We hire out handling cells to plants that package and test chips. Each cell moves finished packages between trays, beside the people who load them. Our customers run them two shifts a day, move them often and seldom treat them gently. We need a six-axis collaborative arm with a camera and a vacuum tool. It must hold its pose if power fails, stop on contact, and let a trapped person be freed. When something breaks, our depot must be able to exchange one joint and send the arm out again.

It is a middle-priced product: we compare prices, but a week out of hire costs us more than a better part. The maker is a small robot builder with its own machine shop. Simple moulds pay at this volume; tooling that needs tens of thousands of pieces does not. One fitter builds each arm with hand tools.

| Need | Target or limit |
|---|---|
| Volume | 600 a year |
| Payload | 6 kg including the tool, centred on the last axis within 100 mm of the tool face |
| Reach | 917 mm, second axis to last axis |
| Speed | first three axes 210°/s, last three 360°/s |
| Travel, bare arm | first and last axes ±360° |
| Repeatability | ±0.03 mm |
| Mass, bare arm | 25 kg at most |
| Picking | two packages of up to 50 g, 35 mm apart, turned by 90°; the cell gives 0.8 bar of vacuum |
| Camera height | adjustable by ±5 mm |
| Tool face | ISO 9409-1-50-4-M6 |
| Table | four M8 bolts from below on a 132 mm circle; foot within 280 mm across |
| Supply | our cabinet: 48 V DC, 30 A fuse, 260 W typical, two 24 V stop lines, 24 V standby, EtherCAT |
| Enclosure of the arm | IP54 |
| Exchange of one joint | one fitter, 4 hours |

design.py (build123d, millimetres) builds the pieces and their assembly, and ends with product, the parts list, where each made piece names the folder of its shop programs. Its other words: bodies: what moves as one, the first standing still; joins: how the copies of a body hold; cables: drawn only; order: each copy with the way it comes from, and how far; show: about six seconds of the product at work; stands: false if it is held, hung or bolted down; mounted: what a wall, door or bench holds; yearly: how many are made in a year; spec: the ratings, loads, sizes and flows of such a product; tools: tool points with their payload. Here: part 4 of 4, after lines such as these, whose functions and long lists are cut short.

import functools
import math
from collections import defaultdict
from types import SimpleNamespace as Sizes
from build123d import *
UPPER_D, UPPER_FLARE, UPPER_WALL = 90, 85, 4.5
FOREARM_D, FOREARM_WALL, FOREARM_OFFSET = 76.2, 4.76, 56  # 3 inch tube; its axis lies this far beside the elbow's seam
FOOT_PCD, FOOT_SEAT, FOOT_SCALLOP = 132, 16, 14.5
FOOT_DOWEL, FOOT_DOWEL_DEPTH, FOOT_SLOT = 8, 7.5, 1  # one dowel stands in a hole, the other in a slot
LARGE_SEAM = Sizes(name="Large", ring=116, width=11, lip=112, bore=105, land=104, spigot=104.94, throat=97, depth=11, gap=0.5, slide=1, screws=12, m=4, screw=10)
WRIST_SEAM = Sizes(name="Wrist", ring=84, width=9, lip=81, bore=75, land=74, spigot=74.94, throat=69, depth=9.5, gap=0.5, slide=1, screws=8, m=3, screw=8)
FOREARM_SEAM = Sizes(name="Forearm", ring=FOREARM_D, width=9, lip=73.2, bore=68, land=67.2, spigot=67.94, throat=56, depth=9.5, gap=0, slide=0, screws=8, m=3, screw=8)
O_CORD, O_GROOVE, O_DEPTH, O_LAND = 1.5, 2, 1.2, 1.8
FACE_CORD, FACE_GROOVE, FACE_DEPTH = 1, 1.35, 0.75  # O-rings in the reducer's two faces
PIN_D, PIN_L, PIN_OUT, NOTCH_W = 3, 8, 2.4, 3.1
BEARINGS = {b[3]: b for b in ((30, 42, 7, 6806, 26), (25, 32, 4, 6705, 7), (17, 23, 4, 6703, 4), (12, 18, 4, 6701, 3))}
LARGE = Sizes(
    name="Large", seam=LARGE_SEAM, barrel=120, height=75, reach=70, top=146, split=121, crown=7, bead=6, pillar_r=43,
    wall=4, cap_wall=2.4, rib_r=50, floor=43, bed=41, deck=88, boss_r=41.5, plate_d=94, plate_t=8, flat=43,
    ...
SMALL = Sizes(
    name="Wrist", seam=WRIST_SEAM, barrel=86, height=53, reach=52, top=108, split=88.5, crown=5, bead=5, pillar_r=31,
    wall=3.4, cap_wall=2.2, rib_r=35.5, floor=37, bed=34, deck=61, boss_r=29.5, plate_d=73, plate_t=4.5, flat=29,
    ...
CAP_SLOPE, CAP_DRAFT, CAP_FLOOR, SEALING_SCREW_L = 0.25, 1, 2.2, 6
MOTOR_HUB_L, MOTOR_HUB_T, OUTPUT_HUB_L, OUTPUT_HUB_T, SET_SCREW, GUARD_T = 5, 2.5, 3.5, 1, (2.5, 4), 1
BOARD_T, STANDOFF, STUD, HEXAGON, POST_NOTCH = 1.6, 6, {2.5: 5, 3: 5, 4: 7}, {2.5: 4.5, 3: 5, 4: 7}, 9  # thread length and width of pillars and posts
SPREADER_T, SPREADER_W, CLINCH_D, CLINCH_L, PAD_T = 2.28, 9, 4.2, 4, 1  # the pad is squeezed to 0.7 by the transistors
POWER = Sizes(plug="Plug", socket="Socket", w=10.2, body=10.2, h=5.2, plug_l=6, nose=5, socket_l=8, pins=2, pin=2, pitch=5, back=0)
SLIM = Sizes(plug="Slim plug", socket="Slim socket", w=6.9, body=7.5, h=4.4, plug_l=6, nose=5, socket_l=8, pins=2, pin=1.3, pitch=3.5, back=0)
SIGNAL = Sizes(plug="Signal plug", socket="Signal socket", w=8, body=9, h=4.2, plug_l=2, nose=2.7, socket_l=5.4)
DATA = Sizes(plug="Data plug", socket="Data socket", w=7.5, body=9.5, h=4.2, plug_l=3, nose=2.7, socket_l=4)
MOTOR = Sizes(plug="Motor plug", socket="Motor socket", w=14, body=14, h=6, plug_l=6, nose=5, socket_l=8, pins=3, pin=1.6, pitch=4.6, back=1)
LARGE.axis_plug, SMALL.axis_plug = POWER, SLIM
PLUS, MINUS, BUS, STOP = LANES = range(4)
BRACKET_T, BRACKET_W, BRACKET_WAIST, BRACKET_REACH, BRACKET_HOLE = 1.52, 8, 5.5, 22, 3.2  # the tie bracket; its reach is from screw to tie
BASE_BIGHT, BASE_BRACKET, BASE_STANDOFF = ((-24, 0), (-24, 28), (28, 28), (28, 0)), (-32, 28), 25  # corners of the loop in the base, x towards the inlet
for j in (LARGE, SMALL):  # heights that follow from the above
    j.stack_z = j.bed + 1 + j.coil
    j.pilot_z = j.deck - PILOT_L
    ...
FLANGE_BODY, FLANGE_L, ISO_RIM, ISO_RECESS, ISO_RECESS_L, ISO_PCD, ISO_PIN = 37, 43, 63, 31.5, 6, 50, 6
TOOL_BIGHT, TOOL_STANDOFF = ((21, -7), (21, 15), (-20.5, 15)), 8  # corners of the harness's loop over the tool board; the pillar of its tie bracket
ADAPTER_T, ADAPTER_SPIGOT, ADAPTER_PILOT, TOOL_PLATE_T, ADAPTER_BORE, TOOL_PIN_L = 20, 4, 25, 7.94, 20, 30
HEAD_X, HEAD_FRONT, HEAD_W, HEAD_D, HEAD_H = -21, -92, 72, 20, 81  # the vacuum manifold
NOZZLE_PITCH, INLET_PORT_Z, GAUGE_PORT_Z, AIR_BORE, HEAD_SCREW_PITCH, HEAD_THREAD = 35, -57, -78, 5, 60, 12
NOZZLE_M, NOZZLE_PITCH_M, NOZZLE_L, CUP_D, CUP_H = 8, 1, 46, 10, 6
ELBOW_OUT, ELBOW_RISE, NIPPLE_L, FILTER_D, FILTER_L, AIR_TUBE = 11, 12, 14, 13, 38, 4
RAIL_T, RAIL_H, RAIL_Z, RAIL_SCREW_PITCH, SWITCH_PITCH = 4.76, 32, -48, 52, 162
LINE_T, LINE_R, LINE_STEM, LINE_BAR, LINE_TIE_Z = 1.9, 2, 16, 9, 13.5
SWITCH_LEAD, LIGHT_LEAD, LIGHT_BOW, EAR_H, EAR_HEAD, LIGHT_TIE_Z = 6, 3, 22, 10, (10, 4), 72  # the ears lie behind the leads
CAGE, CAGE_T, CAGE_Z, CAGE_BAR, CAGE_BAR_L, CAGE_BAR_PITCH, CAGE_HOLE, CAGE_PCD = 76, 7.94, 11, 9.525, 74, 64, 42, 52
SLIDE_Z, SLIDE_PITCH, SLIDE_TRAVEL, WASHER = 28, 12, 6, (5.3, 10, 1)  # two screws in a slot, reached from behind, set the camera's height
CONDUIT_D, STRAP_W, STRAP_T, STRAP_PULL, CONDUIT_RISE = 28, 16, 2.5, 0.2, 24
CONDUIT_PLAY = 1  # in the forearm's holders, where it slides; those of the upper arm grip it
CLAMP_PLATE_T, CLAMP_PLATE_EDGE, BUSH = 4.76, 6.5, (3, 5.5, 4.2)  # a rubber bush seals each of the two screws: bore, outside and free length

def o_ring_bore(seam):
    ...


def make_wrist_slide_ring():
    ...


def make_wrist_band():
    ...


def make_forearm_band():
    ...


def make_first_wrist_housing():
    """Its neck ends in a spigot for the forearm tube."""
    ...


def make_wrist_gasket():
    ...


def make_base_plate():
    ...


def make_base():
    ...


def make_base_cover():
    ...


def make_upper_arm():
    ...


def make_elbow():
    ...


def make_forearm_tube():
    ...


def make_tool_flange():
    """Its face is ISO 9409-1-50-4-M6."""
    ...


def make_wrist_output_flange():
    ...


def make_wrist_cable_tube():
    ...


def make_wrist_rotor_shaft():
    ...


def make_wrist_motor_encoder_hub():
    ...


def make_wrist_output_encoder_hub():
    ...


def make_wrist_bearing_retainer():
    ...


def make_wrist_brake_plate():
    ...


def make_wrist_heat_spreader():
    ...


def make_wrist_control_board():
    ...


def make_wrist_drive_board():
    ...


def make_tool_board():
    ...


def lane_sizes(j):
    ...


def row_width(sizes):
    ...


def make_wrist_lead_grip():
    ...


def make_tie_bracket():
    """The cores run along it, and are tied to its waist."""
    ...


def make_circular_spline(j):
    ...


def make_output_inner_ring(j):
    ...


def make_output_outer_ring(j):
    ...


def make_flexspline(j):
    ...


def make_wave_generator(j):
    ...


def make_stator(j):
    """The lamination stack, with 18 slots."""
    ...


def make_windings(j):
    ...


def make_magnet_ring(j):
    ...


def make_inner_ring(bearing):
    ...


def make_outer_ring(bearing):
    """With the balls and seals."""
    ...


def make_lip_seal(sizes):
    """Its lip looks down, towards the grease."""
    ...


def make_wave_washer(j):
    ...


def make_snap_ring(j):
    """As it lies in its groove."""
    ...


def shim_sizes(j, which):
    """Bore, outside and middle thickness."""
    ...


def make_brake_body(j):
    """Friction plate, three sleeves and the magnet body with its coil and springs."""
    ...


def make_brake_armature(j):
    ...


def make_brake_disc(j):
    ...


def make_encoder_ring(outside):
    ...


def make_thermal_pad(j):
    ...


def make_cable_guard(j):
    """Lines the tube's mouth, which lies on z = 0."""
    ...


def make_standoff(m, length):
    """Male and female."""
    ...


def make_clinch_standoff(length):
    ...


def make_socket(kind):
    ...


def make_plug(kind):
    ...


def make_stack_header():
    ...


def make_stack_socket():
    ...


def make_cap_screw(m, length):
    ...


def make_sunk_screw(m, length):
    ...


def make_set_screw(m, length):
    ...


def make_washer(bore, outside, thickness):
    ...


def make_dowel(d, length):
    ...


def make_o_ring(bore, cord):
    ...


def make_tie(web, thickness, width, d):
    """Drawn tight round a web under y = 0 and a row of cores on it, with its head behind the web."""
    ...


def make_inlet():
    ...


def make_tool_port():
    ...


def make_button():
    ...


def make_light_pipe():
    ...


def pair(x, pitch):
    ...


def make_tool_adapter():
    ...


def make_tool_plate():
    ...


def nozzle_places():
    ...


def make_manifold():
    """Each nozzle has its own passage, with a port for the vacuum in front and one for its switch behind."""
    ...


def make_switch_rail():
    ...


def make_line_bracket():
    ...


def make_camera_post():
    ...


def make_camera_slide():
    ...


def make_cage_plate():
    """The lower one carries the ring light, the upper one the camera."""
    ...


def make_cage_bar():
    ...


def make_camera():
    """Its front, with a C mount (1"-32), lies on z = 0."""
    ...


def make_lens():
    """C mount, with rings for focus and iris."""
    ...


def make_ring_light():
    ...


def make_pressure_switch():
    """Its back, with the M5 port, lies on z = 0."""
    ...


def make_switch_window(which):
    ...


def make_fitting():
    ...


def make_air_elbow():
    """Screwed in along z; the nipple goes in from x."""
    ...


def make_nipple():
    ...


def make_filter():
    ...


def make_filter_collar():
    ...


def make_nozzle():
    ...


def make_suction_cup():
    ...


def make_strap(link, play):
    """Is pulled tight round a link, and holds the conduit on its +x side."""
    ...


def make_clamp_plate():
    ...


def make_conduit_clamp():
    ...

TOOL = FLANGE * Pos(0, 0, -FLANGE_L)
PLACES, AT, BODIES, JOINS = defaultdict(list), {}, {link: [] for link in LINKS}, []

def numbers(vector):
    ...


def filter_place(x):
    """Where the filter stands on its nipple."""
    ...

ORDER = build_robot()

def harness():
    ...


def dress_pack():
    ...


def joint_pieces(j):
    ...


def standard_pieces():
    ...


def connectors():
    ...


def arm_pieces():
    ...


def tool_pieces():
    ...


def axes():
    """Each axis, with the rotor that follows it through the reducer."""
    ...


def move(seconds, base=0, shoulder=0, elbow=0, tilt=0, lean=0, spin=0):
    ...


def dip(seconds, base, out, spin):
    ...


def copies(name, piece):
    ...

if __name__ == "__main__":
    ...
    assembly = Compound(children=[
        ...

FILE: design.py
        *copies("Wrist gasket", make_wrist_gasket()),  # Wrist gasket
        *copies("Wrist band", make_wrist_band()),  # Wrist band
        *copies("Wrist slide ring", make_wrist_slide_ring()),  # Wrist slide ring
        *copies("Wrist output flange", make_wrist_output_flange()),  # Wrist output flange
        *copies("Wrist cable tube", make_wrist_cable_tube()),  # Wrist cable tube
        *copies("Wrist rotor shaft", make_wrist_rotor_shaft()),  # Wrist rotor shaft
        *copies("Wrist brake plate", make_wrist_brake_plate()),  # Wrist brake plate
        *copies("Wrist motor encoder hub", make_wrist_motor_encoder_hub()),  # Wrist motor encoder hub
        *copies("Wrist output encoder hub", make_wrist_output_encoder_hub()),  # Wrist output encoder hub
        *copies("Wrist heat spreader", make_wrist_heat_spreader()),  # Wrist heat spreader
        *copies("Wrist bearing retainer", make_wrist_bearing_retainer()),  # Wrist bearing retainer
        *copies("Wrist lead grip", make_wrist_lead_grip()),  # Wrist lead grip
        *copies("Wrist control board", make_wrist_control_board()),  # Wrist control board
        *copies("Wrist drive board", make_wrist_drive_board()),  # Wrist drive board
        *copies("Wrist circular spline", make_circular_spline(SMALL)),  # Wrist circular spline
        *copies("Wrist flexspline", make_flexspline(SMALL)),  # Wrist flexspline
        *copies("Wrist wave generator", make_wave_generator(SMALL)),  # Wrist wave generator
        *copies("Wrist output bearing outer ring", make_output_outer_ring(SMALL)),  # Wrist output bearing outer ring
        *copies("Wrist output bearing inner ring", make_output_inner_ring(SMALL)),  # Wrist output bearing inner ring
        *copies("Wrist stator", make_stator(SMALL)),  # Wrist stator
        *copies("Wrist windings", make_windings(SMALL)),  # Wrist windings
        *copies("Wrist magnet ring", make_magnet_ring(SMALL)),  # Wrist magnet ring
        *copies("Wrist brake body", make_brake_body(SMALL)),  # Wrist brake body
        *copies("Wrist brake armature", make_brake_armature(SMALL)),  # Wrist brake armature
        *copies("Wrist brake disc", make_brake_disc(SMALL)),  # Wrist brake disc
        *copies("Wrist motor encoder ring", make_encoder_ring(SMALL.motor_ring)),  # Wrist motor encoder ring
        *copies("Wrist output encoder ring", make_encoder_ring(SMALL.output_ring)),  # Wrist output encoder ring
        *copies("Wrist lip seal", make_lip_seal(SMALL.seal)),  # Wrist lip seal
        *copies("Wrist tube seal", make_lip_seal(SMALL.tube_seal)),  # Wrist tube seal
        *copies("Wrist thermal pad", make_thermal_pad(SMALL)),  # Wrist thermal pad
        *copies("Wrist wave washer", make_wave_washer(SMALL)),  # Wrist wave washer
        *copies("Wrist snap ring", make_snap_ring(SMALL)),  # Wrist snap ring
        *copies("Wrist motor shim", make_washer(*shim_sizes(SMALL, "motor"))),  # Wrist motor shim
        *copies("Wrist output shim", make_washer(*shim_sizes(SMALL, "output"))),  # Wrist output shim
        *copies("Wrist cable guard", make_cable_guard(SMALL)),  # Wrist cable guard
        *copies("Base plate", make_base_plate()),  # Base plate
        *copies("Base", make_base()),  # Base
        *copies("Base cover", make_base_cover()),  # Base cover
        *copies("Upper arm", make_upper_arm()),  # Upper arm
        *copies("Elbow", make_elbow()),  # Elbow
        *copies("Forearm tube", make_forearm_tube()),  # Forearm tube
        *copies("Forearm band", make_forearm_band()),  # Forearm band
        *copies("First wrist housing", make_first_wrist_housing()),  # First wrist housing
        *copies("Tool flange", make_tool_flange()),  # Tool flange
        *copies("Tool board", make_tool_board()),  # Tool board
        *copies("Base dowel", make_dowel(FOOT_DOWEL, 2 * FOOT_DOWEL)),  # Base dowel
        *copies("Clocking pin", make_dowel(PIN_D, PIN_L)),  # Clocking pin
        *copies("Inlet", make_inlet()),  # Inlet
        *copies("Socket", make_socket(POWER)),  # Socket
        *copies("Plug", make_plug(POWER)),  # Plug
        *copies("Slim socket", make_socket(SLIM)),  # Slim socket
        *copies("Slim plug", make_plug(SLIM)),  # Slim plug
        *copies("Motor socket", make_socket(MOTOR)),  # Motor socket
        *copies("Motor plug", make_plug(MOTOR)),  # Motor plug
        *copies("Signal socket", make_socket(SIGNAL)),  # Signal socket
        *copies("Signal plug", make_plug(SIGNAL)),  # Signal plug
        *copies("Data socket", make_socket(DATA)),  # Data socket
        *copies("Data plug", make_plug(DATA)),  # Data plug
        *copies("Stack header", make_stack_header()),  # Stack header
        *copies("Stack socket", make_stack_socket()),  # Stack socket
        *copies("Button", make_button()),  # Button
        *copies("Tool port", make_tool_port()),  # Tool port
        *copies("Light pipe", make_light_pipe()),  # Light pipe
        *copies("Tool adapter", make_tool_adapter()),  # Tool adapter
        *copies("Tool plate", make_tool_plate()),  # Tool plate
        *copies("Manifold", make_manifold()),  # Manifold
        *copies("Switch rail", make_switch_rail()),  # Switch rail
        *copies("Camera post", make_camera_post()),  # Camera post
        *copies("Camera slide", make_camera_slide()),  # Camera slide
        *copies("Cage plate", make_cage_plate()),  # Cage plate
        *copies("Cage bar", make_cage_bar()),  # Cage bar
        *copies("Tool dowel", make_dowel(ISO_PIN, TOOL_PIN_L)),  # Tool dowel
        *copies("Camera", make_camera()),  # Camera
        *copies("Lens", make_lens()),  # Lens
        *copies("Ring light", make_ring_light()),  # Ring light
        *copies("Pressure switch", make_pressure_switch()),  # Pressure switch
        *copies("Switch display", make_switch_window(0)),  # Switch display
        *copies("Switch keys", make_switch_window(1)),  # Switch keys
        *copies("Air fitting", make_fitting()),  # Air fitting
        *copies("Air elbow", make_air_elbow()),  # Air elbow
        *copies("Nipple", make_nipple()),  # Nipple
        *copies("Filter", make_filter()),  # Filter
        *copies("Filter collar", make_filter_collar()),  # Filter collar
        *copies("Nozzle", make_nozzle()),  # Nozzle
        *copies("Suction cup", make_suction_cup()),  # Suction cup
        *copies("Upper arm strap", make_strap(UPPER_D, -2 * STRAP_PULL)),  # Upper arm strap
        *copies("Forearm strap", make_strap(FOREARM_D, CONDUIT_PLAY)),  # Forearm strap
        *copies("Clamp plate", make_clamp_plate()),  # Clamp plate
        *copies("Conduit clamp", make_conduit_clamp()),  # Conduit clamp
        *copies("Sealing bush", make_washer(*BUSH)),  # Sealing bush
        *copies("Line bracket", make_line_bracket()),  # Line bracket
        *copies("Tie bracket", make_tie_bracket()),  # Tie bracket
        *copies("Base tie", make_tie(BRACKET_WAIST, BRACKET_T, row_width(lane_sizes(LARGE)), LARGE.core)),  # Base tie
        *copies("Flange tie", make_tie(BRACKET_WAIST, BRACKET_T, row_width(lane_sizes(SMALL)[:STOP]), SMALL.core)),  # Flange tie
        *copies("Tube tie", make_tie(AIR_TUBE, LINE_T, AIR_TUBE, AIR_TUBE)),  # Tube tie
        *copies("Switch tie", make_tie(SWITCH_LEAD, RAIL_T, SWITCH_LEAD, SWITCH_LEAD)),  # Switch tie
        *copies("Light tie", make_tie(CAGE_BAR, CAGE_BAR, LIGHT_LEAD, LIGHT_LEAD)),  # Light tie
        *copies("Countersunk screw M3x8", make_sunk_screw(3, 8)),  # Countersunk screw M3x8
        *copies("Cap screw M8x25", make_cap_screw(8, 25)),  # Cap screw M8x25
        *copies("Cap screw M3x14", make_cap_screw(3, 14)),  # Cap screw M3x14
        *copies("Cap screw M4x30", make_cap_screw(4, 30)),  # Cap screw M4x30
        *copies("Cap screw M2.5x8", make_cap_screw(2.5, 8)),  # Cap screw M2.5x8
        *copies("Cap screw M4x20", make_cap_screw(4, 20)),  # Cap screw M4x20
        *copies("Cap screw M3x25", make_cap_screw(3, 25)),  # Cap screw M3x25
        *copies("Sealing screw", make_cap_screw(3, SEALING_SCREW_L)),  # Sealing screw
        *copies("Countersunk screw M4x10", make_sunk_screw(4, 10)),  # Countersunk screw M4x10
        *copies("Cap screw M3x10", make_cap_screw(3, 10)),  # Cap screw M3x10
        *copies("Cap screw M3x16", make_cap_screw(3, 16)),  # Cap screw M3x16
        *copies("Cap screw M2.5x18", make_cap_screw(2.5, 18)),  # Cap screw M2.5x18
        *copies("Cap screw M2.5x6", make_cap_screw(2.5, 6)),  # Cap screw M2.5x6
        *copies("Countersunk screw M5x16", make_sunk_screw(5, 16)),  # Countersunk screw M5x16
        *copies("Cap screw M4x12", make_cap_screw(4, 12)),  # Cap screw M4x12
        *copies("Cap screw M5x20", make_cap_screw(5, 20)),  # Cap screw M5x20
        *copies("Cap screw M4x16", make_cap_screw(4, 16)),  # Cap screw M4x16
        *copies("Cap screw M5x35", make_cap_screw(5, 35)),  # Cap screw M5x35
        *copies("Washer M5", make_washer(*WASHER)),  # Washer M5
        *copies("Cap screw M6x35", make_cap_screw(6, 35)),  # Cap screw M6x35
        *copies("Cap screw M3x6", make_cap_screw(3, 6)),  # Cap screw M3x6
        *copies("Cap screw M4x8", make_cap_screw(4, 8)),  # Cap screw M4x8
        *copies("Set screw", make_set_screw(*SET_SCREW)),  # Set screw
        *copies("O-ring 101x1.5", make_o_ring(o_ring_bore(LARGE_SEAM), O_CORD)),  # O-ring 101x1.5
        *copies("O-ring 71x1.5", make_o_ring(o_ring_bore(WRIST_SEAM), O_CORD)),  # O-ring 71x1.5
        *copies("O-ring 64x1.5", make_o_ring(o_ring_bore(FOREARM_SEAM), O_CORD)),  # O-ring 64x1.5
        *copies("O-ring 92x1", make_o_ring(LARGE.brim_seal, FACE_CORD)),  # O-ring 92x1
        *copies("O-ring 66x1", make_o_ring(LARGE.spline_seal, FACE_CORD)),  # O-ring 66x1
        *copies("O-ring 45x1", make_o_ring(SMALL.spline_seal, FACE_CORD)),  # O-ring 45x1
        *copies("Bearing 6806 inner ring", make_inner_ring(BEARINGS[6806])),  # Bearing 6806 inner ring
        *copies("Bearing 6806 outer ring", make_outer_ring(BEARINGS[6806])),  # Bearing 6806 outer ring
        *copies("Bearing 6703 inner ring", make_inner_ring(BEARINGS[6703])),  # Bearing 6703 inner ring
        *copies("Bearing 6703 outer ring", make_outer_ring(BEARINGS[6703])),  # Bearing 6703 outer ring
        *copies("Bearing 6705 inner ring", make_inner_ring(BEARINGS[6705])),  # Bearing 6705 inner ring
        *copies("Bearing 6705 outer ring", make_outer_ring(BEARINGS[6705])),  # Bearing 6705 outer ring
        *copies("Bearing 6701 inner ring", make_inner_ring(BEARINGS[6701])),  # Bearing 6701 inner ring
        *copies("Bearing 6701 outer ring", make_outer_ring(BEARINGS[6701])),  # Bearing 6701 outer ring
        *copies("Pillar M3x25", make_standoff(3, LARGE.pillar)),  # Pillar M3x25
        *copies("Pillar M3x20", make_standoff(3, SMALL.pillar)),  # Pillar M3x20
        *copies("Pillar M3x6", make_standoff(3, STANDOFF)),  # Pillar M3x6
        *copies("Post M4x30", make_standoff(4, LARGE.post)),  # Post M4x30
        *copies("Post M4x25", make_standoff(4, SMALL.post)),  # Post M4x25
        *copies("Pillar M2.5x8", make_standoff(2.5, TOOL_STANDOFF)),  # Pillar M2.5x8
        *copies("Clinch standoff M3x4", make_clinch_standoff(CLINCH_L)),  # Clinch standoff M3x4
        *copies("Clinch standoff M3x25", make_clinch_standoff(BASE_STANDOFF)),  # Clinch standoff M3x25
    ])

product = {
    "name": "Six-axis collaborative arm, 6 kg, with a camera and vacuum tool",
    "yearly": 600,
    "pieces": {**joint_pieces(LARGE), **joint_pieces(SMALL), **arm_pieces(), **connectors(), **tool_pieces(), **standard_pieces()},
    "bodies": BODIES,
    "joins": JOINS,
    # The ranges are the arm's own. This tool and its lines leave J6 the arc from -35 to 120 about the pose as drawn, which is set as the safe limit in the controller
    **axes(),
    # The rated 6 kg take in the tool, which weighs 2 kg
    "tools": [{"on": "Tool flange-1", "at": numbers(TOOL.position), "payload_kg": 6}],
    # Supply, from the cabinet (left out) through the inlet in the base:
    #   48 V, 27 A peak and 260 W typical, in the red and black cores, from drive board to drive board and on to the tool board.
    #   The cores are 2.5 mm2 up to J4, behind the cabinet's 30 A fuse, and 1.5 mm2 beyond, behind 12 A on each wrist drive board; the tool board has 3 A.
    #   24 V, 3 A standby, from the cabinet through a diode onto the same cores: it keeps logic, encoders and EtherCAT alive during a stop, and can open a brake.
    #   The cabinet's braking resistor is on a chopper that conducts only above 54 V, so it never loads the standby.
    #   12 V, 0.3 A, from each drive board's converter, for its gate drivers and, through the stack connector, the control board's 5 V and 3.3 V.
    #   24 V, twice 1 A, from the tool board's two converters, each through a 1.5 A fuse to its tool port; a converter limits a short itself, and comes back after it.
    #   The supply is isolated from the mains. The earth core lies in the green lane: from the inlet's shell, through a plated hole of each drive board
    #   and of the tool board, it bonds every housing and the tool.
    # Stop: two lines of 24 V, 20 mA, in the violet lane, from the two channels of the cabinet's safety relay to every drive board. The button has the drives brake;
    #   after 0.5 s at most, and at once if power fails, the relay drops both lines and opens the two contactors. Each line holds a switch of its own, and the two lie
    #   in series before the gate drivers: either takes the torque off and closes the brake without any program, whatever the voltage of the 48 V cores.
    # Monitor: the second processor on each control board reads currents and output encoder itself; without its PERMIT both switches open. Each is tried alone at start-up.
    # Freeing a person: while the cabinet's release button is held, processor and monitor together open the chosen joint's brake on the standby supply.
    # EtherCAT runs in the green lane's two twisted pairs: into port 0 and out of port 1 of J1 to J6 in turn, then to the tool board. Its transformer is in the cabinet.
    # Motors: the three-phase bridge of the joint's drive board, by the yellow, orange and brown leads; 23 A peak in J1 to J3, 14 A in J4 to J6.
    #   The two white leads come from the thermistor in the winding; a second one lies by the bridge. The drive derates on either.
    # Brakes: between a high-side and a low-side switch on the drive board, by the two black leads in the motor's plug; pulled in at 24 V (0.4 A and 0.25 A), held at 12 V.
    #   A 24 V clamp empties the coil five times as fast as a freewheeling diode would.
    # Encoders: two read heads under each control board, over the motor's and the output's ring; they have no cable. The processor stores the count of turns.
    # Buttons and tool ports: inputs and outputs of the tool board, by the four grey leads; the three-colour status lights are on that board.
    # Camera (power over Ethernet), ring light and vacuum switches (24 V), and both vacuum lines: from the cell's controller and valves, through the conduit.
    "cables": harness() + dress_pack(),
    "order": ORDER,
    "show": [*dip(0.6, -25, 20, 0), *dip(0.9, 40, 130, 65), move(1.7, 10, -10, -165, 175, -60, 40), move(1.7)],
    "stands": False,
    "mounted": ["Base plate-1"],
    "spec": {"grams": 21000 + 3750 + 2000,
             "loads": [{"on": "Tool flange-1", "newtons": 60, "at": numbers(TOOL.position)}],
             "volts": 48, "watts": 260, "ip": 54, "mates": [["Tool flange-1", f"PCD {ISO_PCD}"], ["Base-1", f"PCD {FOOT_PCD}"]],
             "flows": [{"of": "air", "bar": 0.8, "bore": 2, "in": numbers((TOOL * nozzle * Pos(0, 0, NOZZLE_L + 2.5)).position),
                        "out": numbers((TOOL * filter_place(x) * Pos(0, 0, FILTER_L - 2)).position)} for x, nozzle in zip(pair(HEAD_X, NOZZLE_PITCH), nozzle_places())]},
}
